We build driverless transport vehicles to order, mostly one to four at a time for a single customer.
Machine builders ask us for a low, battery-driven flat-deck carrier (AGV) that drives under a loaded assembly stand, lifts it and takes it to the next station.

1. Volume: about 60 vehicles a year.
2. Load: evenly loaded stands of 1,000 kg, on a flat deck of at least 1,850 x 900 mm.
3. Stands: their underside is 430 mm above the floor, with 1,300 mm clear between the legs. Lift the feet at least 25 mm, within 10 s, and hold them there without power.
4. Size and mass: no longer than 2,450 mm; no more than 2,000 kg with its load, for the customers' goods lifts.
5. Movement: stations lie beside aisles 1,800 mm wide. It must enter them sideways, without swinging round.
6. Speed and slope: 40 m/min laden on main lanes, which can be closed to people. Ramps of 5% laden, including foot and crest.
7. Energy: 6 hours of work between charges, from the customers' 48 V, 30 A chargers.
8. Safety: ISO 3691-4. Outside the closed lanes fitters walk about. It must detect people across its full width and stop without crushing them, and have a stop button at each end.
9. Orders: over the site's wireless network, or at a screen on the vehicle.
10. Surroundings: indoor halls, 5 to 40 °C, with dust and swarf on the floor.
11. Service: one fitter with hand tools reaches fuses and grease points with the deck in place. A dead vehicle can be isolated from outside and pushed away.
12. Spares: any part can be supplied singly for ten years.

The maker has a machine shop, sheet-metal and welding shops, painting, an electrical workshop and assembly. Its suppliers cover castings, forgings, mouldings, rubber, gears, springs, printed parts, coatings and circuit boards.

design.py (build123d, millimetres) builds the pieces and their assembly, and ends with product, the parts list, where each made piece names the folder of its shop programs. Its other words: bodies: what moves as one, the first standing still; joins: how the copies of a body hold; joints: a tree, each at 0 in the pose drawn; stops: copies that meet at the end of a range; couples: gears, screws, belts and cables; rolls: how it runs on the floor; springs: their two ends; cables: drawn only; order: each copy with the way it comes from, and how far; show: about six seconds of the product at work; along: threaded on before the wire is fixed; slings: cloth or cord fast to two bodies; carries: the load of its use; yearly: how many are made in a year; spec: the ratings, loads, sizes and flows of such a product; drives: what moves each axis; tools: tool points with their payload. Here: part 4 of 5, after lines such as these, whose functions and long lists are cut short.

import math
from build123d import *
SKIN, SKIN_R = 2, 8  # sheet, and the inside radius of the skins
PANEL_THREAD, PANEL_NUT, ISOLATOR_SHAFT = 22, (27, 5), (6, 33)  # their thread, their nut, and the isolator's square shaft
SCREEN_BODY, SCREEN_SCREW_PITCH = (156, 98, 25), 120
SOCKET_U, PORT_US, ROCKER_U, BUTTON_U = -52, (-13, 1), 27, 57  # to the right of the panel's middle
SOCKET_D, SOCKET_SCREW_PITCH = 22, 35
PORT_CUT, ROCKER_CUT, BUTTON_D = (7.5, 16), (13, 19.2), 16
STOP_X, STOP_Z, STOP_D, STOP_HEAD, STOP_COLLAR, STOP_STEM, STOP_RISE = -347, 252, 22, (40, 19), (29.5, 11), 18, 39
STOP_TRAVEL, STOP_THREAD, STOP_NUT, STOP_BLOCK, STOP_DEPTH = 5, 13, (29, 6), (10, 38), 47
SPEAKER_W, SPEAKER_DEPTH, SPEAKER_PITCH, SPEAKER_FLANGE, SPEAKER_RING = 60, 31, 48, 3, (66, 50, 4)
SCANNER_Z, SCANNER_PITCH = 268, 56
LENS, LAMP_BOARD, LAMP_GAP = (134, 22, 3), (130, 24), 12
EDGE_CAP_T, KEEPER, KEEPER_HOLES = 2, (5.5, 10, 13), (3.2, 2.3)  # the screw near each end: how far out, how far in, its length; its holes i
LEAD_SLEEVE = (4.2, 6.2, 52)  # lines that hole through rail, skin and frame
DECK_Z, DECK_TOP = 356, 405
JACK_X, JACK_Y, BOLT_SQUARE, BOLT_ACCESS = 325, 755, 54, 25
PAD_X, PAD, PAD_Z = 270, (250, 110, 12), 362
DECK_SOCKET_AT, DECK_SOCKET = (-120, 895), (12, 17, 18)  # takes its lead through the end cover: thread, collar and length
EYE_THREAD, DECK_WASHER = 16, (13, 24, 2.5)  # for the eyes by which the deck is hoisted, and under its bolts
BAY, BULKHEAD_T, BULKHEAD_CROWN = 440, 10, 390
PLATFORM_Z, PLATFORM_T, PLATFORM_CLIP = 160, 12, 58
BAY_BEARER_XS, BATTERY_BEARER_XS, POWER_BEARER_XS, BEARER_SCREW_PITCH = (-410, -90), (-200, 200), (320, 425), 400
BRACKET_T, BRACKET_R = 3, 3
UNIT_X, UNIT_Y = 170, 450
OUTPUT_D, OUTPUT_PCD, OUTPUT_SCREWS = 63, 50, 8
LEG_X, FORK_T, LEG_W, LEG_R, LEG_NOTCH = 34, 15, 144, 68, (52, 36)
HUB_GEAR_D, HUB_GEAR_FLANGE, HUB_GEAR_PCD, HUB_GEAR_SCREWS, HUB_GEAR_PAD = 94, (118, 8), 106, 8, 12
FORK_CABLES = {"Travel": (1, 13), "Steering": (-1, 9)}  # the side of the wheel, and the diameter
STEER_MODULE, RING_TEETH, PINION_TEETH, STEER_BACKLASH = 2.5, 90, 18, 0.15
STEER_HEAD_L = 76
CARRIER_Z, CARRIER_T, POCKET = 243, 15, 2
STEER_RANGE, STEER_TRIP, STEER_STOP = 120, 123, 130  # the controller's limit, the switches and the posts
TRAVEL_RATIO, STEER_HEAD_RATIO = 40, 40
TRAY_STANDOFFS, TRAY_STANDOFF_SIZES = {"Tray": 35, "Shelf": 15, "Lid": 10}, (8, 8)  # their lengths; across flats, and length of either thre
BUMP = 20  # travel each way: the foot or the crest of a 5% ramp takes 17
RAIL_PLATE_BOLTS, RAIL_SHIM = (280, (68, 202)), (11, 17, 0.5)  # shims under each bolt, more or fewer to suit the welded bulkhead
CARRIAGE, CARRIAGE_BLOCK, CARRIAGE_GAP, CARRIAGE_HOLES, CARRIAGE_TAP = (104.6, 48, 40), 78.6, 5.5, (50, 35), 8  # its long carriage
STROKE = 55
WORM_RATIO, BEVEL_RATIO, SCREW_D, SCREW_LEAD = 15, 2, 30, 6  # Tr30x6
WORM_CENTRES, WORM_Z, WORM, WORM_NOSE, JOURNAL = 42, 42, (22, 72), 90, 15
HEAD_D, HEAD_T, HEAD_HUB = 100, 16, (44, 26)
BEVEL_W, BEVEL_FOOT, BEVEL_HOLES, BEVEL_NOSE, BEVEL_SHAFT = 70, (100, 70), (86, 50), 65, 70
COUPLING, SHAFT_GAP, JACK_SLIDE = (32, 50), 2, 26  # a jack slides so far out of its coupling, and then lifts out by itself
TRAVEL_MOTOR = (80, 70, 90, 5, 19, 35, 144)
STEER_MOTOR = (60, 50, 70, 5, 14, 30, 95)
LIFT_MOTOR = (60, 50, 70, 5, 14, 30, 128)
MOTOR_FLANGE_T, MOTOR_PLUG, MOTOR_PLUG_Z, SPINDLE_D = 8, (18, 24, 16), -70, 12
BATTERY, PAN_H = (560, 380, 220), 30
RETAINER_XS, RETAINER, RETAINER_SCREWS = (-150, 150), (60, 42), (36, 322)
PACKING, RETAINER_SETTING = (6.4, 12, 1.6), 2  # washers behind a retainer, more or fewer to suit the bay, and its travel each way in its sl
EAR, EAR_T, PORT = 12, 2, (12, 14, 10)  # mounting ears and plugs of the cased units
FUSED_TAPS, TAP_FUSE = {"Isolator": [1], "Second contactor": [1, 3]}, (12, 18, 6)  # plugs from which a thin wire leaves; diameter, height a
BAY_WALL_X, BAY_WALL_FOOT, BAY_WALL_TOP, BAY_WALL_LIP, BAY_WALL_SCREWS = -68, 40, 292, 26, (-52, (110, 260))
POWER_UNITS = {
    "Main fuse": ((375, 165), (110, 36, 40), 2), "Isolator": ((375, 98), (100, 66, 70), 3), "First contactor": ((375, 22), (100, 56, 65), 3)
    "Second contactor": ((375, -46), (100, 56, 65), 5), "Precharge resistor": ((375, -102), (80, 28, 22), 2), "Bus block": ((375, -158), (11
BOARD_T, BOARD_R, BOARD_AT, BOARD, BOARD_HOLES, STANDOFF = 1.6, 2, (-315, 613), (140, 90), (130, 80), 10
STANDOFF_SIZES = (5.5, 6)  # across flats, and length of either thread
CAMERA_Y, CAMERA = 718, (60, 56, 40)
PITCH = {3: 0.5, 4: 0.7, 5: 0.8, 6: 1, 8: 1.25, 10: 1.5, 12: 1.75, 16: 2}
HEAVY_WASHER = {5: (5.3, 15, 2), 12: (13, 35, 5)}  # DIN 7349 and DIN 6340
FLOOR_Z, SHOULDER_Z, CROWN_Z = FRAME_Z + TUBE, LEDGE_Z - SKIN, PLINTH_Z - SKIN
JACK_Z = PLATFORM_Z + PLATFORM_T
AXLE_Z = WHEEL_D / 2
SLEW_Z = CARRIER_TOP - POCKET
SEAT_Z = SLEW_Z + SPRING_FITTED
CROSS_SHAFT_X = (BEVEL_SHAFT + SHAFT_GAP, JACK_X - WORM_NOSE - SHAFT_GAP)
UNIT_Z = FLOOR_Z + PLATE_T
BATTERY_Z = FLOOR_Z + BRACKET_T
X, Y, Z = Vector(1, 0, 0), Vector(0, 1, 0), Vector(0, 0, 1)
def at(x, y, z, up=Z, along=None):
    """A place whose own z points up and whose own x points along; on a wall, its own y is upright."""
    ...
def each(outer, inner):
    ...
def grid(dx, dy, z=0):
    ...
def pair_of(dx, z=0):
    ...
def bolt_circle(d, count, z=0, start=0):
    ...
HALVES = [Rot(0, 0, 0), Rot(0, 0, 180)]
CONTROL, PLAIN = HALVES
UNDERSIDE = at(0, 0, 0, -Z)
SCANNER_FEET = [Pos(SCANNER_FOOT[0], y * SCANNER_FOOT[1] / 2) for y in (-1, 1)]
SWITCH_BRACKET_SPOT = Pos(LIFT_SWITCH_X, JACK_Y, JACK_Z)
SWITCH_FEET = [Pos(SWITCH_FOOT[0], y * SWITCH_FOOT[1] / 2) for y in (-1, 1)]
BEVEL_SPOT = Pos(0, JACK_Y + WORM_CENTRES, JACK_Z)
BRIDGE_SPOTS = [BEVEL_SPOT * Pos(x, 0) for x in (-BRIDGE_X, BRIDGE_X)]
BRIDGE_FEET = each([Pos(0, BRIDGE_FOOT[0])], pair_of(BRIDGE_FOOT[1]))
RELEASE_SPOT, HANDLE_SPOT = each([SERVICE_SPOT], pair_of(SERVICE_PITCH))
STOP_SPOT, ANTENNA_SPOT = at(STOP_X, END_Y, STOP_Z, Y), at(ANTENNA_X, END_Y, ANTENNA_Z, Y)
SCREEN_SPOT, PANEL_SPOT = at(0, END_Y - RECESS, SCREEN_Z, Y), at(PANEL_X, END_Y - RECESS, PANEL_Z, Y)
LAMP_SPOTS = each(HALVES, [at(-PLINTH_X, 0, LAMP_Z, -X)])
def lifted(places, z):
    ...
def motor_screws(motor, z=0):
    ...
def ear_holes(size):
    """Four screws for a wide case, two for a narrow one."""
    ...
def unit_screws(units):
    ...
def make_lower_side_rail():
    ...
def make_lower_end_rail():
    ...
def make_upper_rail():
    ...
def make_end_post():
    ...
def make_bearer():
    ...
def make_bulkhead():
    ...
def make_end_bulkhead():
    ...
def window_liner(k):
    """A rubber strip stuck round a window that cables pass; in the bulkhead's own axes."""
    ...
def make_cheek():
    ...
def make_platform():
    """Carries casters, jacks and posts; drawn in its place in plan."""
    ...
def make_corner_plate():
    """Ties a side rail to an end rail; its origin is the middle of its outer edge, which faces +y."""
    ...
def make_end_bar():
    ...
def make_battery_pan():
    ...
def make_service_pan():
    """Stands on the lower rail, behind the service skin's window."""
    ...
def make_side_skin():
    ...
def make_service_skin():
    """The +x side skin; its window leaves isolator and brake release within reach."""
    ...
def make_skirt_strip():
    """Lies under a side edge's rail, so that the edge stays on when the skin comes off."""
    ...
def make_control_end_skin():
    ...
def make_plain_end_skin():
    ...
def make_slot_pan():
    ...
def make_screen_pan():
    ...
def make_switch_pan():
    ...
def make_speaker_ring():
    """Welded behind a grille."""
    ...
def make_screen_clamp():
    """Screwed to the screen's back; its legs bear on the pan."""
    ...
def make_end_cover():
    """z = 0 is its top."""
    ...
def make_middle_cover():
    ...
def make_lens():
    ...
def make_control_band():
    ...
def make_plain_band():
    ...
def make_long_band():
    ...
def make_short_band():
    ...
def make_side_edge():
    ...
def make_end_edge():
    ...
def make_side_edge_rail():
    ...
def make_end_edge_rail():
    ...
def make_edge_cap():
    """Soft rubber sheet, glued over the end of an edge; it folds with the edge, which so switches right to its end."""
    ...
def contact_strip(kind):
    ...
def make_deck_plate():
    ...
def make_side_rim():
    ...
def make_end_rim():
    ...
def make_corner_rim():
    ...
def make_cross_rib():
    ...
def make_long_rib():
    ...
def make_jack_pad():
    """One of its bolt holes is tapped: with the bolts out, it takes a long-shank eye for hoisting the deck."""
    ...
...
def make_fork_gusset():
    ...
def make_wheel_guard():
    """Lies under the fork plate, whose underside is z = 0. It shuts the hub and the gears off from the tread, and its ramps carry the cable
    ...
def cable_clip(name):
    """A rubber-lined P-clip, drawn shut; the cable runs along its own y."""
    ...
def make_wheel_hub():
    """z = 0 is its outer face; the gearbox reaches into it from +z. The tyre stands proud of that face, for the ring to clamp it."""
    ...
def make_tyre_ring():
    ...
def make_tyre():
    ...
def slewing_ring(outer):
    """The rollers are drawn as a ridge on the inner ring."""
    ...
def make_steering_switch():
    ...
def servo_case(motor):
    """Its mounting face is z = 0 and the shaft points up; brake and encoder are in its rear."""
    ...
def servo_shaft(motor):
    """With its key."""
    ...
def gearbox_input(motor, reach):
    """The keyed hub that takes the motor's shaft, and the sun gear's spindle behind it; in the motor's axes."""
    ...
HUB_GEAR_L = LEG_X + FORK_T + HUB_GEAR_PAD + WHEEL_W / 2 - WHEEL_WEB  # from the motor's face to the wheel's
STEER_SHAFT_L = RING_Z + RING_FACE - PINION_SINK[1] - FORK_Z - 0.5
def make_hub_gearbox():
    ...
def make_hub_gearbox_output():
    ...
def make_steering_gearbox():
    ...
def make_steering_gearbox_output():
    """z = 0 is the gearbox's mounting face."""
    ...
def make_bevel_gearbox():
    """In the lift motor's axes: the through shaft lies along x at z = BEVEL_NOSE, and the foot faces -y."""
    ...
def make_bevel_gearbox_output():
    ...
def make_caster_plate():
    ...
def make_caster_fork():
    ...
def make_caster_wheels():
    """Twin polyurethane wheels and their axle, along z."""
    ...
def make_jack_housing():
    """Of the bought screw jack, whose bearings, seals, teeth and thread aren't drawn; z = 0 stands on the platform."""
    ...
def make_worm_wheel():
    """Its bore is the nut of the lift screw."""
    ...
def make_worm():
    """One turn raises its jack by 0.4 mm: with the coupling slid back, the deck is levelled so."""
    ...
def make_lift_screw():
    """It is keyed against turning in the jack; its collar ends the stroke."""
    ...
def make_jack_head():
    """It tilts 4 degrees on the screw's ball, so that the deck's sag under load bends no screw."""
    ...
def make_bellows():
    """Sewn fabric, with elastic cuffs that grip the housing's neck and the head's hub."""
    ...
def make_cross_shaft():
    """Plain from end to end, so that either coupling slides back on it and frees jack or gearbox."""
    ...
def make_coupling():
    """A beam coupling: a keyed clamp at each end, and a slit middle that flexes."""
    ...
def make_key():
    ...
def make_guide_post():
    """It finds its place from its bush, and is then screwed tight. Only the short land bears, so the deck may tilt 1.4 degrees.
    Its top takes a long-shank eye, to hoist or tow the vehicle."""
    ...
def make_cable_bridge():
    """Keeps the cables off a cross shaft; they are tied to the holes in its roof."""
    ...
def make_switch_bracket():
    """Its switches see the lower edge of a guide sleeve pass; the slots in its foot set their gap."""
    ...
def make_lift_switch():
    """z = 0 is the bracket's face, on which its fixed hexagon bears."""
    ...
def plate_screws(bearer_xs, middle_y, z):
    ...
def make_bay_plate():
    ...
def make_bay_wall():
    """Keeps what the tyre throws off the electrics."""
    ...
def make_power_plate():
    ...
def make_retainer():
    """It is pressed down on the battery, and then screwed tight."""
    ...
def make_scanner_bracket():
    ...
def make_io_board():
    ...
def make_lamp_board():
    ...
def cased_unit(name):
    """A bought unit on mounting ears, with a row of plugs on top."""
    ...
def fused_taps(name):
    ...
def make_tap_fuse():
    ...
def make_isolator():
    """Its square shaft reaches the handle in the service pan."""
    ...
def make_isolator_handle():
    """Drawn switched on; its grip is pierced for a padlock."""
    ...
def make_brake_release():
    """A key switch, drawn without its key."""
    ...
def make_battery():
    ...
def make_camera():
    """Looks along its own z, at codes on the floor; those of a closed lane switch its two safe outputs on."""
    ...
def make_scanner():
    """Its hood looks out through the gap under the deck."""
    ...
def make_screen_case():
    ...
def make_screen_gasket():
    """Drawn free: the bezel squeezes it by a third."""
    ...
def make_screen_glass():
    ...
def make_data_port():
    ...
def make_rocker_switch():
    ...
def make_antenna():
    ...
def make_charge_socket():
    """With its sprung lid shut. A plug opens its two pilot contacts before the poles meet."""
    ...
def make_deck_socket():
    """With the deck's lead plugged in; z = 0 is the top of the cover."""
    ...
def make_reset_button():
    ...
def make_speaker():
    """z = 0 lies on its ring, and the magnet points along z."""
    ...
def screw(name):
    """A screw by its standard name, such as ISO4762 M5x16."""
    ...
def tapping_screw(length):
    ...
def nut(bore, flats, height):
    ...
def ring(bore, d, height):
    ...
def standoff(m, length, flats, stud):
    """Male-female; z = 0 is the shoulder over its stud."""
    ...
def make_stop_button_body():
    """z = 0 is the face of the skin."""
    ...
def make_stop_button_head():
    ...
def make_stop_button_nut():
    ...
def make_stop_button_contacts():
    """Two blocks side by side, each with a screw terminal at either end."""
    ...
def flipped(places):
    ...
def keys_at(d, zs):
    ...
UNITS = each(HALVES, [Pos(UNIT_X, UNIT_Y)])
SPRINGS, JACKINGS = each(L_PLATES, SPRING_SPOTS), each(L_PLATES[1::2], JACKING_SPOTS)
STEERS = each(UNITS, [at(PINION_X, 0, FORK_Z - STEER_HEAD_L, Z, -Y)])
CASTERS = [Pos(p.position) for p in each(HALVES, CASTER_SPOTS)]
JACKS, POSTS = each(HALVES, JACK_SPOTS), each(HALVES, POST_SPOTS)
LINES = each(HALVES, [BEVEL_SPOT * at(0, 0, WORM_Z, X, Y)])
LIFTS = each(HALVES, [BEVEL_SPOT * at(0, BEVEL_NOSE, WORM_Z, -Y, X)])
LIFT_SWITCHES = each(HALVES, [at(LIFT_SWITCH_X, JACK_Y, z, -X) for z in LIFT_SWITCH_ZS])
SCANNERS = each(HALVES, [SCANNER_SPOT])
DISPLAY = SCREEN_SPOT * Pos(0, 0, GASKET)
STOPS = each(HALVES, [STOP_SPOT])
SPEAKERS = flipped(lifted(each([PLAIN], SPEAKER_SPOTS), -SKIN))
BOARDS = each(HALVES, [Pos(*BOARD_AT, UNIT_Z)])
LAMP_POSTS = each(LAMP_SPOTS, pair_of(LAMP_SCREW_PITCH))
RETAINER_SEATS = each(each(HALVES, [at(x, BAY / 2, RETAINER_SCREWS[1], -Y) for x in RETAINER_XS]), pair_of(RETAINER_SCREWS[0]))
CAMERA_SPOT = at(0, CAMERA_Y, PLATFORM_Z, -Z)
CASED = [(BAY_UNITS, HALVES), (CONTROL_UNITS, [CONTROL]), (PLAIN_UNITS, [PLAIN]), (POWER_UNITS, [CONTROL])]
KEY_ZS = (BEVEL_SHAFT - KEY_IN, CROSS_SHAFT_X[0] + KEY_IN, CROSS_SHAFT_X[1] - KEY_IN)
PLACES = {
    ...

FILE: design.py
    "Bevel gearbox screw": each(each(HALVES, [BEVEL_SPOT]), grid(*BEVEL_HOLES, WORM_Z - BEVEL_W / 2)),
    "Lift motor screw": flipped(each(LIFTS, motor_screws(LIFT_MOTOR, -MOTOR_FLANGE_T))),
    "Cross shaft": each(LINES, [Pos(0, 0, s * sum(CROSS_SHAFT_X) / 2) for s in (-1, 1)]),
    "Inner coupling": each(LINES, [Pos(0, 0, s * (CROSS_SHAFT_X[0] - SHAFT_GAP / 2)) for s in (-1, 1)]),
    "Outer coupling": each(LINES, [Pos(0, 0, s * (CROSS_SHAFT_X[1] + SHAFT_GAP / 2)) for s in (-1, 1)]),
    "Gearbox key": each(LINES, keys_at(JOURNAL, [s * KEY_ZS[0] for s in (-1, 1)])),
    "Cross shaft key": each(LINES, keys_at(JOURNAL, [s * z for s in (-1, 1) for z in KEY_ZS[1:]])),
    "Cable bridge": each(HALVES, BRIDGE_SPOTS),
    "Bridge screw": lifted(each(each(HALVES, BRIDGE_SPOTS), BRIDGE_FEET), SKIN),
    "Guide post": lifted(POSTS, JACK_Z),
    "Post washer": flipped(lifted(POSTS, PLATFORM_Z)),
    "Post screw": flipped(lifted(POSTS, PLATFORM_Z - HEAVY_WASHER[12][2])),
    "Switch bracket": each(HALVES, [SWITCH_BRACKET_SPOT]),
    "Switch bracket screw": lifted(each(each(HALVES, [SWITCH_BRACKET_SPOT]), SWITCH_FEET), BRACKET_T),
    "Lift switch": LIFT_SWITCHES,
    "Lift switch nut": flipped(lifted(LIFT_SWITCHES, -BRACKET_T)),

    "Bay plate": lifted(HALVES, FLOOR_Z),
    "Power plate": lifted([CONTROL], FLOOR_Z),
    "Plate screw": each(HALVES, plate_screws(BAY_BEARER_XS, UNIT_Y, UNIT_Z)) + plate_screws(POWER_BEARER_XS, 0, UNIT_Z),
    **{name: each(halves, [Pos(*unit[0], UNIT_Z)]) for units, halves in CASED for name, unit in units.items()},
    "Unit screw": [p for units, halves in CASED for p in lifted(each(halves, unit_screws(units)), UNIT_Z + EAR_T)],
    "Tap fuse": [Pos(*POWER_UNITS[name][0], UNIT_Z) * p for name in FUSED_TAPS for p in fused_taps(name)],
    "Isolator handle": [HANDLE_SPOT],
    "Isolator nut": flipped(lifted([HANDLE_SPOT], -SKIN)),
    "Brake release": [RELEASE_SPOT],
    "Brake release nut": flipped(lifted([RELEASE_SPOT], -SKIN)),
    "Bay wall": each(HALVES, [at(BAY_WALL_X, UNIT_Y, BAY_WALL_TOP, -X, -Y)]),
    "Bay wall screw": each(HALVES, [at(BAY_WALL_SCREWS[0], UNIT_Y + s * (BAY / 2 - SKIN), z, -Y * s) for s in (-1, 1) for z in BAY_WALL_SCREWS[1]]),
    "IO board": lifted(BOARDS, STANDOFF),
    "Board standoff": each(BOARDS, grid(*BOARD_HOLES)),
    "Board screw": each(BOARDS, grid(*BOARD_HOLES, STANDOFF + BOARD_T)),
    "Battery": [Pos(0, 0, BATTERY_Z)],
    "Retainer": [Pos(x, 0, BATTERY_Z + BATTERY[2]) for x in RETAINER_XS],
    "Retainer washer": RETAINER_SEATS,

    "Retainer screw": lifted(RETAINER_SEATS, PACKING[2] + BRACKET_T),
    "Camera": [CAMERA_SPOT],
    "Camera screw": lifted(each([CAMERA_SPOT], ear_holes(CAMERA)), EAR_T),
    "Scanner bracket": lifted(SCANNERS, JACK_Z),
    "Scanner bracket screw": lifted(each(SCANNERS, SCANNER_FEET), JACK_Z + BRACKET_T),
    "Scanner": lifted(SCANNERS, SCANNER_Z),
    "Scanner screw": flipped(each(SCANNERS, grid(SCANNER_PITCH, SCANNER_PITCH, SCANNER_Z - BRACKET_T))),
    "Screen gasket": [SCREEN_SPOT],
    "Screen case": [DISPLAY],
    "Screen glass": [DISPLAY],
    "Screen clamp": lifted([DISPLAY], -SCREEN_BODY[2]),
    "Screen screw": flipped(each([DISPLAY], pair_of(SCREEN_SCREW_PITCH, -SCREEN_BODY[2] - SKIN))),
    "Charge socket": [PANEL_SPOT * Pos(SOCKET_U, 0)],
    "Socket screw": each([PANEL_SPOT * Pos(SOCKET_U, 0)], pair_of(SOCKET_SCREW_PITCH, 2)),
    "Socket nut": flipped(each([PANEL_SPOT * Pos(SOCKET_U, 0)], pair_of(SOCKET_SCREW_PITCH, -SKIN))),
    "Data port": [PANEL_SPOT * Pos(u, 0) for u in PORT_US],
    "Rocker switch": [PANEL_SPOT * Pos(ROCKER_U, 0)],
    "Reset button": [PANEL_SPOT * Pos(BUTTON_U, 0)],
    "Reset button nut": flipped([PANEL_SPOT * Pos(BUTTON_U, 0, -SKIN)]),
    **dict.fromkeys(("Stop button body", "Stop button head", "Stop button contacts", "Stop button nut"), STOPS),
    "Antenna": [PLAIN * ANTENNA_SPOT],
    "Speaker ring": SPEAKERS,
    "Speaker": lifted(SPEAKERS, SPEAKER_RING[2]),
    "Speaker screw": each(SPEAKERS, grid(SPEAKER_PITCH, SPEAKER_PITCH, SPEAKER_RING[2] + SPEAKER_FLANGE)),
    "Lens": LAMP_SPOTS,
    "Lens screw": lifted(LAMP_POSTS, LENS[2]),
    "Lamp standoff": flipped(lifted(LAMP_POSTS, -SKIN)),
    "Lamp board": lifted(LAMP_SPOTS, -SKIN - LAMP_GAP - BOARD_T),
    "Lamp board screw": flipped(lifted(LAMP_POSTS, -SKIN - LAMP_GAP - BOARD_T)),
}

SCREWS = {  # every screw and nut is set with medium threadlocker
    "ISO4762 M3x6": ["Board screw", "Lamp board screw", "Speaker screw"],
    "ISO4762 M3x16": ["Steering switch screw"],
    "ISO4762 M4x6": ["Unit screw"],
    "ISO4762 M4x10": ["Camera screw", "Screen screw", "Plate screw"],
    "ISO4762 M4x12": ["Stop arm screw"],
    "ISO4762 M5x10": ["Pinion screw", "Scanner screw", "Bridge screw", "Wheel guard screw", "Clip screw", "Tray clip screw", "Bay wall screw"],
    "ISO4762 M5x12": ["Switch bracket screw", "Scanner bracket screw", "Tyre ring screw", "Travel drum screw"],
    "ISO4762 M5x16": ["Travel motor screw", "Steering motor screw", "Lift motor screw"],
    "ISO4762 M5x20": ["Hub gearbox screw"],
    "ISO4762 M5x25": ["Steering drum screw"],
    "ISO4762 M6x12": ["Retainer screw"],
    "ISO4762 M6x16": ["Bevel gearbox screw"],
    "ISO4762 M6x20": ["Wheel screw", "Guide rail screw"],
    "ISO4762 M6x25": ["Carriage screw"],
    "ISO4762 M8x20": ["Jack bolt"],
    "ISO4762 M8x30": ["Guide leg screw"],
    "ISO4762 M8x35": ["Stop post screw"],
    "ISO4762 M8x45": ["Outer ring screw"],
    "ISO4762 M8x65": ["Inner ring screw"],
    "ISO4762 M10x20": ["L plate bolt"],
    "ISO4762 M10x25": ["Rail plate bolt"],
    "ISO4762 M12x20": ["Caster screw"],
    "ISO4762 M12x30": ["Deck bolt"],
    "ISO4762 M12x40": ["Post screw"],
    "ISO4762 M12x130": ["Spring bolt"],
    "ISO7380 M3x8": ["Socket screw"],
    "ISO7380 M3x10": ["Lens screw"],
    "ISO7380 M4x10": ["Corner screw"],
    "ISO7380 M5x8": ["Tray lid screw"],
    "ISO7380 M5x10": ["Side skin screw", "End skin screw", "Cover screw"],
    "ISO10642 M4x16": ["Edge rail screw"],
    "ISO10642 M5x25": ["Steering gearbox screw"],
}
SCREW_SIZE = {name: size for size, names in SCREWS.items() for name in names}


def fitted(name, shape=None):
    """Every copy of a piece in its place; a screw's shape follows from its size."""
    shape = shape or screw(SCREW_SIZE[name])
    return [place * shape for place in PLACES[name]]


if __name__ == "__main__":
    assembly = Compound(children=[
        *fitted("Lower side rail", make_lower_side_rail()),  # Lower side rail
        *fitted("Lower end rail", make_lower_end_rail()),  # Lower end rail
        *fitted("Upper rail", make_upper_rail()),  # Upper rail
        *fitted("End post", make_end_post()),  # End post
        *fitted("Bearer", make_bearer()),  # Bearer
        *fitted("Bulkhead", make_bulkhead()),  # Bulkhead
        *fitted("End bulkhead", make_end_bulkhead()),  # End bulkhead
        *fitted("Large window liner", window_liner(1)),  # Large window liner
        *fitted("Narrow window liner", window_liner(2)),  # Narrow window liner
        *fitted("Low window liner", window_liner(0)),  # Low window liner
        *fitted("Cheek", make_cheek()),  # Cheek
        *fitted("Platform", make_platform()),  # Platform
        *fitted("Corner plate", make_corner_plate()),  # Corner plate
        *fitted("End bar", make_end_bar()),  # End bar
        *fitted("Battery pan", make_battery_pan()),  # Battery pan
        *fitted("Service pan", make_service_pan()),  # Service pan
        *fitted("Side skin", make_side_skin()),  # Side skin
        *fitted("Service skin", make_service_skin()),  # Service skin
        *fitted("Skirt strip", make_skirt_strip()),  # Skirt strip
        *fitted("Control end skin", make_control_end_skin()),  # Control end skin
        *fitted("Plain end skin", make_plain_end_skin()),  # Plain end skin
        *fitted("Slot pan", make_slot_pan()),  # Slot pan
        *fitted("Screen pan", make_screen_pan()),  # Screen pan
        *fitted("Switch pan", make_switch_pan()),  # Switch pan
        *fitted("Side skin screw"),  # Side skin screw
        *fitted("End skin screw"),  # End skin screw
        *fitted("Corner screw"),  # Corner screw
        *fitted("End cover", make_end_cover()),  # End cover
        *fitted("Middle cover", make_middle_cover()),  # Middle cover
        *fitted("Cover screw"),  # Cover screw
        *fitted("Control band", make_control_band()),  # Control band
        *fitted("Plain band", make_plain_band()),  # Plain band
        *fitted("Long band", make_long_band()),  # Long band
        *fitted("Short band", make_short_band()),  # Short band
        *fitted("Side edge", make_side_edge()),  # Side edge
        *fitted("End edge", make_end_edge()),  # End edge
        *fitted("Side edge rail", make_side_edge_rail()),  # Side edge rail
        *fitted("End edge rail", make_end_edge_rail()),  # End edge rail
        *fitted("Side contact strip", contact_strip("side")),  # Side contact strip
        *fitted("End contact strip", contact_strip("end")),  # End contact strip
        *fitted("Lead sleeve", ring(*LEAD_SLEEVE)),  # Lead sleeve
        *fitted("Edge rail screw"),  # Edge rail screw
        *fitted("Edge cap", make_edge_cap()),  # Edge cap
        *fitted("Keeper screw", tapping_screw(KEEPER[2])),  # Keeper screw
        *fitted("Deck plate", make_deck_plate()),  # Deck plate
        *fitted("Side rim", make_side_rim()),  # Side rim
        *fitted("End rim", make_end_rim()),  # End rim
        *fitted("Corner rim", make_corner_rim()),  # Corner rim
        *fitted("Side trim", make_side_trim()),  # Side trim
        *fitted("End trim", make_end_trim()),  # End trim
        *fitted("Corner trim", make_corner_trim()),  # Corner trim
        *fitted("Cross rib", make_cross_rib()),  # Cross rib
        *fitted("Long rib", make_long_rib()),  # Long rib
        *fitted("Jack pad", make_jack_pad()),  # Jack pad
        *fitted("Guide sleeve", make_guide_sleeve()),  # Guide sleeve
        *fitted("Deck bush", make_deck_bush()),  # Deck bush
        *fitted("Control mat", make_control_mat()),  # Control mat
        *fitted("Plain mat", make_plain_mat()),  # Plain mat
        *fitted("Middle mat", make_middle_mat()),  # Middle mat
        *fitted("Cross strip", make_cross_strip()),  # Cross strip
        *fitted("Deck contact strip", make_deck_contact_strip()),  # Deck contact strip
        *fitted("Deck socket", make_deck_socket()),  # Deck socket
        *fitted("Deck socket nut", nut(DECK_SOCKET[0], 17, 4)),  # Deck socket nut
        *fitted("Deck washer", ring(*DECK_WASHER)),  # Deck washer
        *fitted("Deck bolt"),  # Deck bolt
        *fitted("Caster plate", make_caster_plate()),  # Caster plate
        *fitted("Caster fork", make_caster_fork()),  # Caster fork
        *fitted("Caster wheels", make_caster_wheels()),  # Caster wheels
        *fitted("Caster screw"),  # Caster screw
        *fitted("Rail plate", make_rail_plate()),  # Rail plate
        *fitted("Rail shim", ring(*RAIL_SHIM)),  # Rail shim
        *fitted("Rail plate bolt"),  # Rail plate bolt
        *fitted("L plate", make_l_plate()),  # L plate
        *fitted("End L plate", make_end_l_plate()),  # End L plate
        *fitted("L plate bolt"),  # L plate bolt
        *fitted("Jacking screw", make_jacking_screw()),  # Jacking screw
        *fitted("Jacking nut", nut(12, 18, 10.8)),  # Jacking nut
        *fitted("Guide rail", make_guide_rail()),  # Guide rail
        *fitted("Guide rail screw"),  # Guide rail screw
        *fitted("Guide carriage", make_guide_carriage()),  # Guide carriage
        *fitted("Carriage screw"),  # Carriage screw
        *fitted("Guide leg", make_guide_leg()),  # Guide leg
        *fitted("Guide leg screw"),  # Guide leg screw
        *fitted("Spring", make_spring()),  # Spring
        *fitted("Spring seat", make_spring_seat()),  # Spring seat
        *fitted("Spring bolt"),  # Spring bolt
        *fitted("Spring nut", nut(12, 18, 10.8)),  # Spring nut
        *fitted("Carrier", make_carrier()),  # Carrier
        *fitted("Ring gear", make_ring_gear()),  # Ring gear
        *fitted("Slewing outer ring", slewing_ring(outer=True)),  # Slewing outer ring
        *fitted("Slewing inner ring", slewing_ring(outer=False)),  # Slewing inner ring
        *fitted("Outer ring screw"),  # Outer ring screw
        *fitted("Inner ring screw"),  # Inner ring screw
        *fitted("Stop post", make_stop_post()),  # Stop post
        *fitted("Stop post screw"),  # Stop post screw
        *fitted("Steering switch", make_steering_switch()),  # Steering switch
        *fitted("Steering switch screw"),  # Steering switch screw
        *fitted("Steering hub", make_steering_hub()),  # Steering hub
        *fitted("Stop arm", make_stop_arm()),  # Stop arm
        *fitted("Stop arm screw"),  # Stop arm screw
        *fitted("Cable drum", make_cable_drum()),  # Cable drum
        *fitted("Travel drum clip", cable_clip("Travel")),  # Travel drum clip
        *fitted("Steering drum clip", cable_clip("Steering")),  # Steering drum clip
        *fitted("Travel drum screw"),  # Travel drum screw
        *fitted("Steering drum screw"),  # Steering drum screw
        *fitted("Cable tray", make_cable_tray()),  # Cable tray
        *fitted("Tray shelf", make_tray_shelf()),  # Tray shelf
        *fitted("Tray lid", make_tray_lid()),  # Tray lid
        *fitted("Tray standoff", standoff(5, TRAY_STANDOFFS["Tray"], *TRAY_STANDOFF_SIZES)),  # Tray standoff
        *fitted("Shelf standoff", standoff(5, TRAY_STANDOFFS["Shelf"], *TRAY_STANDOFF_SIZES)),  # Shelf standoff
        *fitted("Lid standoff", standoff(5, TRAY_STANDOFFS["Lid"], *TRAY_STANDOFF_SIZES)),  # Lid standoff
        *fitted("Tray lid screw"),  # Tray lid screw
        *fitted("Travel tray clip", cable_clip("Travel")),  # Travel tray clip
        *fitted("Steering tray clip", cable_clip("Steering")),  # Steering tray clip
        *fitted("Tray clip screw"),  # Tray clip screw
        *fitted("Tray clip nut", nut(5, 8, 4.7)),  # Tray clip nut
        *fitted("Fork plate", make_fork_plate()),  # Fork plate
        *fitted("Fork leg", make_fork_leg()),  # Fork leg
        *fitted("Fork gusset", make_fork_gusset()),  # Fork gusset
        *fitted("Wheel guard", make_wheel_guard()),  # Wheel guard
        *fitted("Wheel guard screw"),  # Wheel guard screw
        *fitted("Travel cable clip", cable_clip("Travel")),  # Travel cable clip
        *fitted("Steering cable clip", cable_clip("Steering")),  # Steering cable clip
        *fitted("Clip screw"),  # Clip screw
        *fitted("Clip nut", nut(5, 8, 4.7)),  # Clip nut
        *fitted("Travel motor", servo_case(TRAVEL_MOTOR)),  # Travel motor
        *fitted("Travel motor shaft", servo_shaft(TRAVEL_MOTOR)),  # Travel motor shaft
        *fitted("Hub gearbox", make_hub_gearbox()),  # Hub gearbox
        *fitted("Hub gearbox input", gearbox_input(TRAVEL_MOTOR, HUB_GEAR_L - 8)),  # Hub gearbox input
        *fitted("Hub gearbox output", make_hub_gearbox_output()),  # Hub gearbox output
        *fitted("Hub gearbox screw"),  # Hub gearbox screw
        *fitted("Travel motor screw"),  # Travel motor screw
        *fitted("Wheel hub", make_wheel_hub()),  # Wheel hub
        *fitted("Tyre", make_tyre()),  # Tyre
        *fitted("Tyre ring", make_tyre_ring()),  # Tyre ring
        *fitted("Tyre ring screw"),  # Tyre ring screw
        *fitted("Wheel screw"),  # Wheel screw
        *fitted("Steering motor", servo_case(STEER_MOTOR)),  # Steering motor
        *fitted("Steering motor shaft", servo_shaft(STEER_MOTOR)),  # Steering motor shaft
        *fitted("Steering gearbox", make_steering_gearbox()),  # Steering gearbox
        *fitted("Steering gearbox input", gearbox_input(STEER_MOTOR, STEER_HEAD_L - 8)),  # Steering gearbox input
        *fitted("Steering gearbox output", make_steering_gearbox_output()),  # Steering gearbox output
        *fitted("Steering gearbox screw"),  # Steering gearbox screw
        *fitted("Steering motor screw"),  # Steering motor screw
        *fitted("Pinion", make_pinion()),  # Pinion
        *fitted("Pinion key", make_key()),  # Pinion key
        *fitted("Pinion washer", ring(*HEAVY_WASHER[5])),  # Pinion washer
        *fitted("Pinion screw"),  # Pinion screw
        *fitted("Jack housing", make_jack_housing()),  # Jack housing
        *fitted("Jack bolt"),  # Jack bolt
        *fitted("Worm wheel", make_worm_wheel()),  # Worm wheel
        *fitted("Worm", make_worm()),  # Worm
        *fitted("Worm key", make_key()),  # Worm key
        *fitted("Lift screw", make_lift_screw()),  # Lift screw
        *fitted("Jack head", make_jack_head()),  # Jack head
        *fitted("Bellows", make_bellows()),  # Bellows
        *fitted("Lift motor", servo_case(LIFT_MOTOR)),  # Lift motor
        *fitted("Lift motor shaft", servo_shaft(LIFT_MOTOR)),  # Lift motor shaft
        *fitted("Bevel gearbox", make_bevel_gearbox()),  # Bevel gearbox
        *fitted("Bevel gearbox input", gearbox_input(LIFT_MOTOR, BEVEL_NOSE - 12)),  # Bevel gearbox input
        *fitted("Bevel gearbox output", make_bevel_gearbox_output()),  # Bevel gearbox output
        *fitted("Bevel gearbox screw"),  # Bevel gearbox screw
        *fitted("Lift motor screw"),  # Lift motor screw
        *fitted("Cross shaft", make_cross_shaft()),  # Cross shaft
        *fitted("Inner coupling", make_coupling()),  # Inner coupling
        *fitted("Outer coupling", make_coupling()),  # Outer coupling
        *fitted("Gearbox key", make_key()),  # Gearbox key
        *fitted("Cross shaft key", make_key()),  # Cross shaft key
        *fitted("Cable bridge", make_cable_bridge()),  # Cable bridge
        *fitted("Bridge screw"),  # Bridge screw
        *fitted("Guide post", make_guide_post()),  # Guide post
        *fitted("Post washer", ring(*HEAVY_WASHER[12])),  # Post washer
        *fitted("Post screw"),  # Post screw
        *fitted("Switch bracket", make_switch_bracket()),  # Switch bracket
        *fitted("Switch bracket screw"),  # Switch bracket screw
        *fitted("Lift switch", make_lift_switch()),  # Lift switch
        *fitted("Lift switch nut", nut(12, 17, 4)),  # Lift switch nut
        *fitted("Bay plate", make_bay_plate()),  # Bay plate
        *fitted("Power plate", make_power_plate()),  # Power plate
        *fitted("Plate screw"),  # Plate screw
        *fitted("Steering drive", cased_unit("Steering drive")),  # Steering drive
        *fitted("Travel drive", cased_unit("Travel drive")),  # Travel drive
        *fitted("Lift drive", cased_unit("Lift drive")),  # Lift drive
        *fitted("Computer", cased_unit("Computer")),  # Computer
        *fitted("Safety controller", cased_unit("Safety controller")),  # Safety controller
        *fitted("Network switch", cased_unit("Network switch")),  # Network switch
        *fitted("Converter", cased_unit("Converter")),  # Converter
        *fitted("Terminal block", cased_unit("Terminal block")),  # Terminal block
        *fitted("Wireless client", cased_unit("Wireless client")),  # Wireless client
        *fitted("Main fuse", cased_unit("Main fuse")),  # Main fuse
        *fitted("Isolator", make_isolator()),  # Isolator
        *fitted("First contactor", cased_unit("First contactor")),  # First contactor
        *fitted("Second contactor", cased_unit("Second contactor")),  # Second contactor
        *fitted("Precharge resistor", cased_unit("Precharge resistor")),  # Precharge resistor
        *fitted("Bus block", cased_unit("Bus block")),  # Bus block
        *fitted("Unit screw"),  # Unit screw
        *fitted("Tap fuse", make_tap_fuse()),  # Tap fuse
        *fitted("Isolator handle", make_isolator_handle()),  # Isolator handle
        *fitted("Isolator nut", nut(PANEL_THREAD, *PANEL_NUT)),  # Isolator nut
        *fitted("Brake release", make_brake_release()),  # Brake release
        *fitted("Brake release nut", nut(PANEL_THREAD, *PANEL_NUT)),  # Brake release nut
        *fitted("Bay wall", make_bay_wall()),  # Bay wall
        *fitted("Bay wall screw"),  # Bay wall screw
        *fitted("IO board", make_io_board()),  # IO board
        *fitted("Board standoff", standoff(3, STANDOFF, *STANDOFF_SIZES)),  # Board standoff
        *fitted("Board screw"),  # Board screw
        *fitted("Battery", make_battery()),  # Battery
        *fitted("Retainer", make_retainer()),  # Retainer
        *fitted("Retainer washer", ring(*PACKING)),  # Retainer washer
        *fitted("Retainer screw"),  # Retainer screw
        *fitted("Camera", make_camera()),  # Camera
        *fitted("Camera screw"),  # Camera screw
        *fitted("Scanner bracket", make_scanner_bracket()),  # Scanner bracket
        *fitted("Scanner bracket screw"),  # Scanner bracket screw
        *fitted("Scanner", make_scanner()),  # Scanner
        *fitted("Scanner screw"),  # Scanner screw
        *fitted("Screen gasket", make_screen_gasket()),  # Screen gasket
        *fitted("Screen case", make_screen_case()),  # Screen case
        *fitted("Screen glass", make_screen_glass()),  # Screen glass
        *fitted("Screen clamp", make_screen_clamp()),  # Screen clamp
        *fitted("Screen screw"),  # Screen screw
        *fitted("Charge socket", make_charge_socket()),  # Charge socket
        *fitted("Socket screw"),  # Socket screw
        *fitted("Socket nut", nut(3, 5.5, 2.4)),  # Socket nut
        *fitted("Data port", make_data_port()),  # Data port
        *fitted("Rocker switch", make_rocker_switch()),  # Rocker switch
        *fitted("Reset button", make_reset_button()),  # Reset button
        *fitted("Reset button nut", nut(BUTTON_D, 18, 3)),  # Reset button nut
        *fitted("Stop button body", make_stop_button_body()),  # Stop button body
        *fitted("Stop button head", make_stop_button_head()),  # Stop button head
        *fitted("Stop button contacts", make_stop_button_contacts()),  # Stop button contacts
        *fitted("Stop button nut", make_stop_button_nut()),  # Stop button nut
        *fitted("Antenna", make_antenna()),  # Antenna
        *fitted("Speaker ring", make_speaker_ring()),  # Speaker ring
        *fitted("Speaker", make_speaker()),  # Speaker
        *fitted("Speaker screw"),  # Speaker screw
        *fitted("Lens", make_lens()),  # Lens
        *fitted("Lens screw"),  # Lens screw
        *fitted("Lamp standoff", nut(3, 5.5, LAMP_GAP)),  # Lamp standoff
        *fitted("Lamp board", make_lamp_board()),  # Lamp board
        *fitted("Lamp board screw"),  # Lamp board screw
    ])


# ---------------------------------------------------------------- Pieces

def made(material, finish, *names):
    return {name: {"folder": name.lower().replace(" ", "_"), "material": material, "finish": finish} for name in names}


def bought(what, material, finish, grams, *threads, **more):
    return {"bought": what, "material": material, "finish": finish, "grams": grams, **({"threads": sum(threads, [])} if threads else {}), **more}


def threads(places, d, depth, male=False, pitch=None):
    return [{"male": male, "d": d, "pitch": pitch or PITCH[d], "from": list(p.position), "to": list((p * Pos(0, 0, -depth)).position)} for p in places]


def bought_standoff(m, length, flats, stud, grams):
    undercut = 1.5 * PITCH[m]
    return bought(f"male-female hexagon standoff M{m} x {length} + {stud}, {flats} across flats, brass", "brass", "brass", grams,
                  threads([Pos(0, 0, length)], m, stud), threads([Pos(0, 0, -undercut)], m, stud - undercut, male=True))


def motor_threads(motor):
    return threads(flipped(motor_screws(motor)), motor[3], 10)


YELLOW, BLACK, GREY = "#d9b81c paint", "#1c1c1e paint", "#4a4d52 paint"
TRAVEL_SERVO = "servo motor 48 V 750 W, 2.39 N m, 3000 rpm, 80 flange, with 24 V spring brake and safety encoder, one cable"
STEER_SERVO = "servo motor 48 V 200 W, 0.64 N m, 3000 rpm, 60 flange, with absolute safety encoder, one cable"
LIFT_SERVO = "servo motor 48 V 400 W, 1.27 N m, 3000 rpm, 60 flange, with 24 V spring brake and multi-turn encoder, one cable"
HUB_GEARBOX = "planetary wheel hub gearbox 40:1, size 90, 110 N m, 6.6 kN radial, sealed, keyed input hub"
STEER_GEARBOX = "planetary gearbox 40:1, size 60, 40 N m, keyed input hub"
BEVEL_GEARBOX = "spiral bevel gearbox 2:1 with through shaft, size 70, 20 N m, keyed input hub"
SLEWING = "sealed crossed roller slewing bearing RU148-G, 90 x 210 x 25, both rings counterbored, static 76.8 kN"
CASTER = "twin-wheel swivel castor, 125 polyurethane, plate 140 x 110, 160 high, 650 kg"
JACK = "worm gearbox screw jack 10 kN, 15:1, ground worm and throated bronze wheel, keyed lead screw Tr30x6, stroke 55, swivel head, bellows, grease nipples on both flanks"
GUIDE = "profile rail and carriage 25, long, 160 long, 32.7 kN"
ISOLATOR = "battery isolator switch 48 V 200 A, with extension shaft and padlockable panel handle"
RELEASE = "panel key switch 22 mm, 2 positions, maintained, 1 NO + 1 NC, 24 V 3 A"
CONTACTOR = "DC contactor 150 A, coil 24 V 4 W with suppressor and mirror contact"
SCREEN = "7 inch touch screen panel 24 V 6 W"
STOP = "emergency stop button 22 mm, 40 mm head, twist release, 2 NC"
RESET = "panel push button 16 mm, momentary, 3 A, lit red 24 V"
PROXIMITY = "inductive proximity switch M12, 24 V, 4 mm"
DECK_PLUG = "panel socket M12 with its plug, 2 poles, 24 V"
ORIGIN = [Pos(0, 0)]

PIECES = {
    **made("structural steel S355", GREY, "Lower side rail", "Lower end rail", "Upper rail", "End post", "Bearer", "Bulkhead", "End bulkhead", "Cheek", "Platform", "Corner plate", "End bar"),
    **made("mild steel S235", GREY, "Battery pan", "Service pan"),
    **made("steel DC01", YELLOW, "Side skin", "Service skin", "Skirt strip", "Control end skin", "Plain end skin", "Slot pan", "Screen pan", "Switch pan", "Speaker ring", "End cover", "Middle cover"),
    **made("ABS", "#141414 plastic", "Control band", "Plain band", "Long band", "Short band"),
    **made("rubber EPDM", "#35302e rubber", "Side edge", "End edge", "Edge cap"),
    **made("aluminium 6063-T6", "aluminium", "Side edge rail", "End edge rail"),
    **made("mild steel S235", BLACK, "Deck plate", "Side rim", "End rim", "Corner rim", "Long rib", "Jack pad", "Guide sleeve", "Cross rib"),
    **made("rubber NBR", "#343337 rubber", "Control mat", "Plain mat", "Middle mat"),
    **made("rubber EPDM", "#29282b rubber", "Side trim", "End trim", "Corner trim", "Cross strip"),
    **made("phosphor bronze", "bronze", "Deck bush"),
    **made("mild steel S235", "zinc steel", "L plate", "End L plate", "Wheel guard", "Tyre ring", "Cable bridge", "Switch bracket", "Scanner bracket", "Bay plate", "Power plate", "Retainer", "Screen clamp"),
    **made("structural steel S355", "zinc steel", "Stop arm", "Rail plate"),
    **made("structural steel S355", "#24457a paint", "Carrier", "Fork plate", "Fork leg", "Fork gusset"),
    **made("steel C45", "chrome", "Guide post"),
    **made("steel C45", "blackened steel", "Steering hub", "Wheel hub", "Cross shaft"),
    **made("free-cutting steel 11SMnPb30", "zinc steel", "Spring seat", "Stop post"),
    **made("alloy steel 42CrMo4", "steel", "Ring gear", "Pinion"),
    **made("spring steel", "blackened steel", "Spring"),
    **made("aluminium 5052-H32", "aluminium", "Cable tray", "Tray shelf", "Tray lid", "Bay wall"),
    **made("aluminium 6061-T6", "aluminium", "Guide leg"),
    **made("PA12", "grey plastic", "Cable drum"),
    **made("acrylic", "#f030d8 plastic", "Lens"),
    **made("FR4", "green plastic", "IO board", "Lamp board"),
    **{name: {"bought": size} for name, size in SCREW_SIZE.items()},
    **{name: {"bought": SCREW_SIZE[name], "finish": "blackened steel"} for name in ("Deck bolt", "Corner screw", "End skin screw")},
    "Side skin screw": {"bought": SCREW_SIZE["Side skin screw"], "finish": YELLOW},
    "Keeper screw": {"bought": "TAPPING 2.9x13", "finish": "blackened steel"},
    "Jacking screw": {"bought": "ISO4017 M12x50"},
    **dict.fromkeys(("Spring nut", "Jacking nut"), {"bought": "ISO4032 M12"}),
    **dict.fromkeys(("Clip nut", "Tray clip nut"), {"bought": "ISO4032 M5"}),
    "Socket nut": {"bought": "ISO4032 M3"},
    "Retainer washer": {"bought": "ISO7089 M6"},
    "Deck washer": {"bought": "ISO7089 M12", "finish": "blackened steel"},
    "Pinion washer": bought("thick washer DIN7349 M5, 15 x 2", "steel", "zinc steel", 2.4),
    "Rail shim": bought("shim washer DIN988 11 x 17 x 0.5", "steel", "bright steel", 0.5),
    "Post washer": bought("hardened heavy washer DIN6340 M12, 35 x 5", "hardened steel", "blackened steel", 32),
    **dict.fromkeys(("Pinion key", "Worm key", "Gearbox key", "Cross shaft key"), bought("parallel key DIN6885 A 5 x 5 x 16, steel C45", "steel C45", "bright steel", 3)),
    **dict.fromkeys(("Inner coupling", "Outer coupling"), bought("flexible steel beam coupling 32 x 50, clamp hubs, bore 15 with keyway, 10 N m, 2 degrees", "steel", "blackened steel", 235)),
    "Board standoff": bought_standoff(3, STANDOFF, *STANDOFF_SIZES, 2.2),
    **{f"{name} standoff": bought_standoff(5, length, *TRAY_STANDOFF_SIZES, round(0.47 * length, 1)) for name, length in TRAY_STANDOFFS.items()},
    "Lamp standoff": bought("hexagon standoff M3 x 12, 5.5 across flats, brass", "brass", "brass", 2, threads([Pos(0, 0, LAMP_GAP)], 3, LAMP_GAP)),
    "Caster plate": bought(CASTER, "steel", "zinc steel", 1700),
    "Caster fork": bought(CASTER, "steel", "zinc steel", 1400),
    "Caster wheels": bought(CASTER, "polyurethane on cast iron", "#8a4a22 plastic", 2700),
    "Tyre": bought("press-on polyurethane tyre 200 x 60 x 150 on a steel band, 700 kg", "polyurethane on steel", "#b5651d plastic", 1900),
    "Slewing outer ring": bought(SLEWING, "bearing steel", "ground steel", 3040),
    "Slewing inner ring": bought(SLEWING, "bearing steel", "ground steel", 1860),
    "Guide rail": bought(GUIDE, "bearing steel", "ground steel", 514),
    "Guide carriage": bought(GUIDE, "bearing steel", "ground steel", 690, threads(grid(*CARRIAGE_HOLES, CARRIAGE[2]), 6, CARRIAGE_TAP)),
    "Jack housing": bought(JACK, "aluminium", "grey paint", 2400),
    "Worm": bought(JACK, "steel", "ground steel", 360),
    "Worm wheel": bought(JACK, "bronze", "bronze", 570),
    "Lift screw": bought(JACK, "steel", "steel", 1180),
    "Jack head": bought(JACK, "steel", "zinc steel", 1130, threads(grid(BOLT_SQUARE, BOLT_SQUARE, PAD_Z - JACK_Z), 12, HEAD_T)),
    "Bellows": bought(JACK, "fabric", "black fabric", 30),
    **{f"{name} {where} clip": bought(f"rubber-lined steel loop clip for a {d} mm cable, with a 5.3 hole", "steel", "zinc steel", 7)
       for name, (_, d) in FORK_CABLES.items() for where in ("cable", "drum", "tray")},
    "Travel motor": bought(TRAVEL_SERVO, "aluminium", "black paint", 3280),
    "Travel motor shaft": bought(TRAVEL_SERVO, "steel", "steel", 120),
    "Steering motor": bought(STEER_SERVO, "aluminium", "black paint", 1040),
    "Steering motor shaft": bought(STEER_SERVO, "steel", "steel", 60),
    "Lift motor": bought(LIFT_SERVO, "aluminium", "black paint", 1840),
    "Lift motor shaft": bought(LIFT_SERVO, "steel", "steel", 60),
    "Hub gearbox": bought(HUB_GEARBOX, "steel", "grey paint", 3200, motor_threads(TRAVEL_MOTOR)),
    "Hub gearbox input": bought(HUB_GEARBOX, "steel", "steel", 150),
    "Hub gearbox output": bought(HUB_GEARBOX, "steel", "steel", 450, threads(bolt_circle(OUTPUT_PCD, OUTPUT_SCREWS, HUB_GEAR_L), 6, 12)),
    "Steering gearbox": bought(STEER_GEARBOX, "steel", "#c8401e paint", 1030, motor_threads(STEER_MOTOR), threads(motor_screws(STEER_MOTOR, STEER_HEAD_L), 5, 12)),
    "Steering gearbox input": bought(STEER_GEARBOX, "steel", "steel", 100),
    "Steering gearbox output": bought(STEER_GEARBOX, "steel", "steel", 70, threads([Pos(0, 0, STEER_SHAFT_L)], 5, 12)),
    "Bevel gearbox": bought(BEVEL_GEARBOX, "aluminium", "grey paint", 1400, motor_threads(LIFT_MOTOR)),
    "Bevel gearbox input": bought(BEVEL_GEARBOX, "steel", "steel", 120),
    "Bevel gearbox output": bought(BEVEL_GEARBOX, "steel", "steel", 300),
    "Steering switch": bought("inductive proximity switch, block type, 24 V, 5 mm", "ABS", "orange plastic", 35),
    "Lift switch": bought(PROXIMITY, "brass", "nickel", 30, threads(ORIGIN, 12, 28, male=True, pitch=1)),
    "Lift switch nut": bought(PROXIMITY, "brass", "nickel", 4, threads([Pos(0, 0, 4)], 12, 4, pitch=1)),
    **{f"{size} window liner": bought(f"self-adhesive rubber edging strip 14 x 2, {length} long", "rubber EPDM", "black rubber", length // 30) for size, length in (("Large", 830), ("Narrow", 850), ("Low", 740))},
    "Screen gasket": bought("self-adhesive foam gasket 166 x 108 x 1.5", "foam", "black rubber", 1),
    "Lead sleeve": bought("rubber grommet sleeve for a 6 mm hole, bore 4.2, 50 long", "rubber EPDM", "black rubber", 1),
    "Side contact strip": bought("safety contact strip 12 x 4 with 8k2 end resistor, 1931 long", "rubber", "black rubber", 120),
    "End contact strip": bought("safety contact strip 12 x 4 with 8k2 end resistor, 835 long", "rubber", "black rubber", 50),
    "Deck contact strip": bought("self-adhesive miniature safety edge 8 x 6 with 8k2 end resistor, 2910 long", "rubber", "black rubber", 120),
    "Deck socket": bought(DECK_PLUG, "brass", "nickel", 22, threads(ORIGIN, DECK_SOCKET[0], DECK_SOCKET[2], male=True, pitch=1)),
    "Deck socket nut": bought(DECK_PLUG, "brass", "nickel", 4, threads([Pos(0, 0, 4)], DECK_SOCKET[0], 4, pitch=1)),
    "Battery": bought("lithium iron phosphate battery 48 V 100 Ah, steel case, with protection circuit, thermistors, shunt, CAN port and a switched and fused 30 A charging port", "steel", "#2b4f8f paint", 52000),
    "Travel drive": bought("servo drive 48 V 30 A, peak 60 A, CANopen Safety: safe torque off, safe stop 1, safe brake control, safe speed; brake release input", "aluminium", "black paint", 650),
    "Steering drive": bought("servo drive 48 V 10 A, peak 20 A, CANopen Safety: safe torque off, safe stop 1, safe position", "aluminium", "black paint", 550),
    "Lift drive": bought("servo drive 48 V 15 A, peak 30 A, CANopen Safety: safe torque off, safe stop 1, safe brake control", "aluminium", "black paint", 550),
    "Computer": bought("fanless industrial computer 24 V 30 W with two CAN ports, Ethernet and audio amplifier", "aluminium", "aluminium", 1100),
    "Safety controller": bought("two-channel safety controller 24 V 5 W, with CANopen Safety and switching of scanner fields", "PC", "yellow plastic", 400),
    "Network switch": bought("Ethernet switch with 24 V passive power over Ethernet, 5 ports, 24 V 20 W", "steel", "grey paint", 200),
    "Converter": bought("isolated DC converter 48 V to 24 V 350 W", "aluminium", "aluminium", 900),
    "Terminal block": bought("cased terminal block 24 V 15 A, with a fuse for each branch and through terminals for signals, 13 plugs", "PA6", "grey plastic", 300),
    "Wireless client": bought("industrial wireless client 24 V 5 W", "steel", "grey paint", 220),
    "Main fuse": bought("covered fuse holder with 125 A 80 V fuse", "PA6", "black plastic", 150),
    "Isolator": bought(ISOLATOR, "PA6", "grey plastic", 370, threads(fused_taps("Isolator"), 5, TAP_FUSE[2] + 2)),
    "Isolator handle": bought(ISOLATOR, "PA6", "red plastic", 45, threads(ORIGIN, PANEL_THREAD, 20, male=True, pitch=1.5)),
    "Isolator nut": bought(ISOLATOR, "PA6", "black plastic", 2, threads([Pos(0, 0, PANEL_NUT[1])], PANEL_THREAD, PANEL_NUT[1], pitch=1.5)),
    "Brake release": bought(RELEASE, "zinc", "nickel", 70, threads(ORIGIN, PANEL_THREAD, 14, male=True, pitch=1.5)),
    "Brake release nut": bought(RELEASE, "zinc", "nickel", 8, threads([Pos(0, 0, PANEL_NUT[1])], PANEL_THREAD, PANEL_NUT[1], pitch=1.5)),
    "Tap fuse": bought("stud-mounted fuse holder M5 with 15 A 58 V fuse", "PA6", "black plastic", 8, threads(ORIGIN, 5, TAP_FUSE[2], male=True)),
    "First contactor": bought(CONTACTOR, "PA6", "black plastic", 430),
    "Second contactor": bought(CONTACTOR, "PA6", "black plastic", 430, threads(fused_taps("Second contactor"), 5, TAP_FUSE[2] + 2)),
    "Precharge resistor": bought("aluminium-housed resistor 47 ohm 50 W", "aluminium", "gold", 90),
    "Bus block": bought("covered two-pole distribution block 160 A with two fused ways of 50 A", "PA6", "grey plastic", 380),
    "Camera": bought("safety-rated floor code camera 24 V 4 W, PL d, with Ethernet and two safe zone outputs", "aluminium", "black paint", 220),
    "Scanner": bought("safety laser scanner 270 degrees, 3 m, switched protective and warning fields, Ethernet, 24 V 4 W", "PC", "#101012 plastic", 670, threads(each([UNDERSIDE], grid(SCANNER_PITCH, SCANNER_PITCH)), 5, 9)),
    "Screen case": bought(SCREEN, "ABS", "black plastic", 450, threads(each([at(0, 0, -SCREEN_BODY[2], -Z)], pair_of(SCREEN_SCREW_PITCH)), 4, 9)),
    "Screen glass": bought(SCREEN, "glass", "#6f9be8 plastic", 60),
    "Charge socket": bought("flanged charging socket with sprung lid, 2 poles, 60 V 30 A, and 2 pilot contacts that the plug opens", "zinc", "nickel", 60),
    "Data port": bought("snap-in USB A panel socket", "PA6", "black plastic", 5),
    "Rocker switch": bought("snap-in rocker switch 21 x 15, cut-out 19.2 x 13, 1-pole, 10 A", "PA6", "black plastic", 4),

    "Reset button": bought(RESET, "PC", "#ff3c50 plastic", 16, threads(ORIGIN, BUTTON_D, 15, male=True, pitch=1)),
    "Reset button nut": bought(RESET, "brass", "nickel", 2.4, threads([Pos(0, 0, 3)], BUTTON_D, 3, pitch=1)),
    "Stop button body": bought(STOP, "PA6", "#d9a01c plastic", 14, threads([Pos(0, 0, -0.5)], STOP_D, 12.5, male=True, pitch=1.5)),
    "Stop button head": bought(STOP, "PA6", "#a3141c plastic", 14),
    "Stop button contacts": bought(STOP, "PA6", "grey plastic", 28),
    "Stop button nut": bought(STOP, "PA6", "grey plastic", 4, threads([Pos(0, 0, -SKIN)], STOP_D, 6, pitch=1.5)),
    "Antenna": bought("snap-in panel antenna 2.4 and 5 GHz", "ABS", "black plastic", 15),
    "Speaker": bought("loudspeaker 60 x 60 x 31, 8 ohm, 5 W", "steel", "black paint", 95),
}


# ---------------------------------------------------------------- Bodies and joints

ENDS = ("control", "plain")


def copies(*names, share=(0, 1)):
    """The copies of these pieces; share (k, n) takes the k-th of n equal parts."""
    k, n = share
    return [f"{name}-{i + 1}" for name in names for i in range(k * len(PLACES[name]) // n, (k + 1) * len(PLACES[name]) // n)]


def point(place, x=0, y=0, z=0):
    return [round(v, 3) for v in (place * Pos(x, y, z)).position]


def way_of(place, way=Z):
    return [round(v, 4) for v in (place * Pos(Vector(way))).position - place.position]


def hinge(name, on, place, **more):
    return {"name": name, "type": "hinge", "on": on, "moves": name, "at": point(place), "axis": way_of(place), **more}


def geared(follows, drive, ratio, follower, driver, **more):
    return {"follows": follows, "drive": drive, "ratio": ratio, "between": [follower, driver], **more}


def paired(first, second, kind):
    """Joins each copy of the one piece to its copy, or its share of the copies, of the other."""
    a, b = copies(first), copies(second)
    count = max(len(a), len(b))
    return [[a[i * len(a) // count], b[i * len(b) // count], kind] for i in range(count)]


BODIES = {"frame": [], "deck": copies(
    "Deck plate", "Side rim", "End rim", "Corner rim", "Side trim", "End trim", "Corner trim", "Cross rib", "Long rib", "Jack pad", "Guide sleeve", "Deck bush", "Control mat", "Plain mat",
    "Middle mat", "Cross strip", "Deck contact strip", "Deck washer", "Deck bolt", "Lift screw", "Jack head")}
# The range lies between the hard stops, and the switches end the working stroke 2 mm before each. The two ends are kept level by their encoders, and drawn as one slide
JOINTS = [{"name": "lift", "type": "slide", "on": "frame", "moves": "deck", "at": [0, 0, DECK_Z], "axis": [0, 0, 1], "range": [0, STROKE]}]
STOP_PAIRS = [{"joint": "lift", "at": 0, "between": ["Guide sleeve-1", "Guide post-1"]}, {"joint": "lift", "at": STROKE, "between": ["Lift screw-1", "Worm wheel-1"]}]
COUPLES, DRIVES, COILS = [], [], []
STEER_RATIO = RING_TEETH / PINION_TEETH

for k, end in enumerate(ENDS):
    n, unit = k + 1, UNITS[k]
    for body, names in {
        "suspension": ("Carrier", "Guide leg", "Guide leg screw", "Guide carriage", "Carriage screw", "Ring gear", "Slewing outer ring", "Outer ring screw", "Stop post", "Stop post screw",
                       "Steering switch", "Steering switch screw", "Cable tray", "Tray shelf", "Tray lid", "Tray standoff", "Shelf standoff", "Lid standoff", "Tray lid screw",
                       "Travel tray clip", "Steering tray clip", "Tray clip screw", "Tray clip nut"),
        "steering": ("Fork plate", "Fork leg", "Fork gusset", "Steering hub", "Slewing inner ring", "Inner ring screw", "Stop arm", "Stop arm screw", "Travel motor", "Travel motor screw",
                     "Hub gearbox", "Hub gearbox screw", "Steering motor", "Steering motor screw", "Steering gearbox", "Steering gearbox screw",
                     "Cable drum", "Travel drum clip", "Steering drum clip", "Travel drum screw", "Steering drum screw",
                     "Wheel guard", "Wheel guard screw", "Travel cable clip", "Steering cable clip", "Clip screw", "Clip nut"),
        "wheel": ("Tyre", "Wheel hub", "Tyre ring", "Tyre ring screw", "Wheel screw", "Hub gearbox output"),
        "travel rotor": ("Travel motor shaft", "Hub gearbox input"),
        "pinion": ("Pinion", "Pinion key", "Pinion washer", "Pinion screw", "Steering gearbox output"),
        "steering rotor": ("Steering motor shaft", "Steering gearbox input"),
        "lift shaft": ("Bevel gearbox output", "Gearbox key", "Inner coupling", "Cross shaft", "Cross shaft key", "Outer coupling", "Worm", "Worm key"),
        "lift rotor": ("Lift motor shaft", "Bevel gearbox input"),
        "stop button": ("Stop button head",),
    }.items():
        BODIES[f"{end} {body}"] = copies(*names, share=(k, 2))
    JOINTS += [
        # the lower half of this range is droop into a dip; a level floor holds the wheel at 0
        {"name": f"{end} suspension", "type": "slide", "on": "frame", "moves": f"{end} suspension", "at": point(unit, z=CARRIER_Z), "axis": [0, 0, 1], "range": [-BUMP, BUMP]},
        # the range is the controller's limit; switches and stop posts stand just beyond it
        hinge(f"{end} steering", f"{end} suspension", unit * Pos(0, 0, SLEW_Z), range=[-STEER_RANGE, STEER_RANGE]),
        hinge(f"{end} wheel", f"{end} steering", unit * at(0, 0, AXLE_Z, X)),
        hinge(f"{end} travel rotor", f"{end} steering", unit * at(LEG_X + FORK_T + HUB_GEAR_PAD, 0, AXLE_Z, X)),
        hinge(f"{end} pinion", f"{end} steering", PLACES["Pinion"][k]),
        hinge(f"{end} steering rotor", f"{end} steering", STEERS[k]),
        hinge(f"{end} lift shaft", "frame", LINES[k]),
        hinge(f"{end} lift rotor", "frame", LIFTS[k]),
        {"name": f"{end} stop button", "type": "slide", "on": "frame", "moves": f"{end} stop button", "at": point(STOPS[k], z=STOP_RISE), "axis": way_of(STOPS[k], -Z),
         "range": [0, STOP_TRAVEL], "holds_by": [f"Stop button head-{n}", f"Stop button body-{n}"]},
    ]
    STOP_PAIRS += [{"joint": f"{end} suspension", "at": -BUMP, "between": [f"Carrier-{n}", f"L plate-{n}"]},
                   {"joint": f"{end} suspension", "at": BUMP, "between": [f"Carrier-{n}", f"Spring seat-{4 * k + 1}"]}]
    COUPLES += [
        geared(f"{end} travel rotor", f"{end} wheel", TRAVEL_RATIO, f"Hub gearbox input-{n}", f"Hub gearbox output-{n}", unit=True),
        geared(f"{end} pinion", f"{end} steering", STEER_RATIO, f"Pinion-{n}", f"Ring gear-{n}"),
        geared(f"{end} steering rotor", f"{end} pinion", STEER_HEAD_RATIO, f"Steering gearbox input-{n}", f"Steering gearbox output-{n}", unit=True),
        geared(f"{end} lift shaft", f"jack nut {2 * k + 1}", WORM_RATIO, f"Worm-{2 * k + 1}", f"Worm wheel-{2 * k + 1}", unit=True),
        geared(f"{end} lift rotor", f"{end} lift shaft", BEVEL_RATIO, f"Bevel gearbox input-{n}", f"Bevel gearbox output-{n}", unit=True),
    ]
    DRIVES += [  # motor torque x ratio x efficiency: 0.92 for travel, 0.86 for steering, 0.23 through bevel, worm and screw; the travel drives are set to peak at their gearboxes' 110 N m
        {"joint": f"{end} wheel", "by": [f"Travel motor-{n}", f"Travel motor shaft-{n}"], "rated": 88, "peak": 110, "speed": 450, "brake": True},
        {"joint": f"{end} steering", "by": [f"Steering motor-{n}", f"Steering motor shaft-{n}"], "rated": 110, "peak": 200, "speed": 90, "brake": False},
        {"joint": "lift", "by": [f"Lift motor-{n}", f"Lift motor shaft-{n}"], "rated": 9100, "peak": 18000, "speed": 10, "brake": True},
    ]
    COILS += [{"copy": f"Spring-{i + 1}", "from": [f"{end} suspension", point(SPRINGS[i], z=SLEW_Z)], "to": ["frame", point(SPRINGS[i], z=SEAT_Z)]} for i in range(4 * k, 4 * k + 4)]

for k in range(4):
    n = k + 1
    BODIES[f"jack nut {n}"] = [f"Worm wheel-{n}"]
    BODIES[f"caster swivel {n}"] = [f"Caster fork-{n}"]
    BODIES[f"caster wheel {n}"] = [f"Caster wheels-{n}"]
    JOINTS += [hinge(f"jack nut {n}", "frame", JACKS[k] * Pos(0, 0, WORM_Z)), hinge(f"caster swivel {n}", "frame", CASTERS[k] * Pos(0, 0, PLATFORM_Z)),
               hinge(f"caster wheel {n}", f"caster swivel {n}", PLACES["Caster wheels"][k])]
    COUPLES += [geared(f"jack nut {n}", "lift", -360 / SCREW_LEAD, f"Worm wheel-{n}", f"Lift screw-{n}", unit=True)]

WALLS = ("Bulkhead-1", "End bulkhead-1", "Bulkhead-2", "End bulkhead-2")
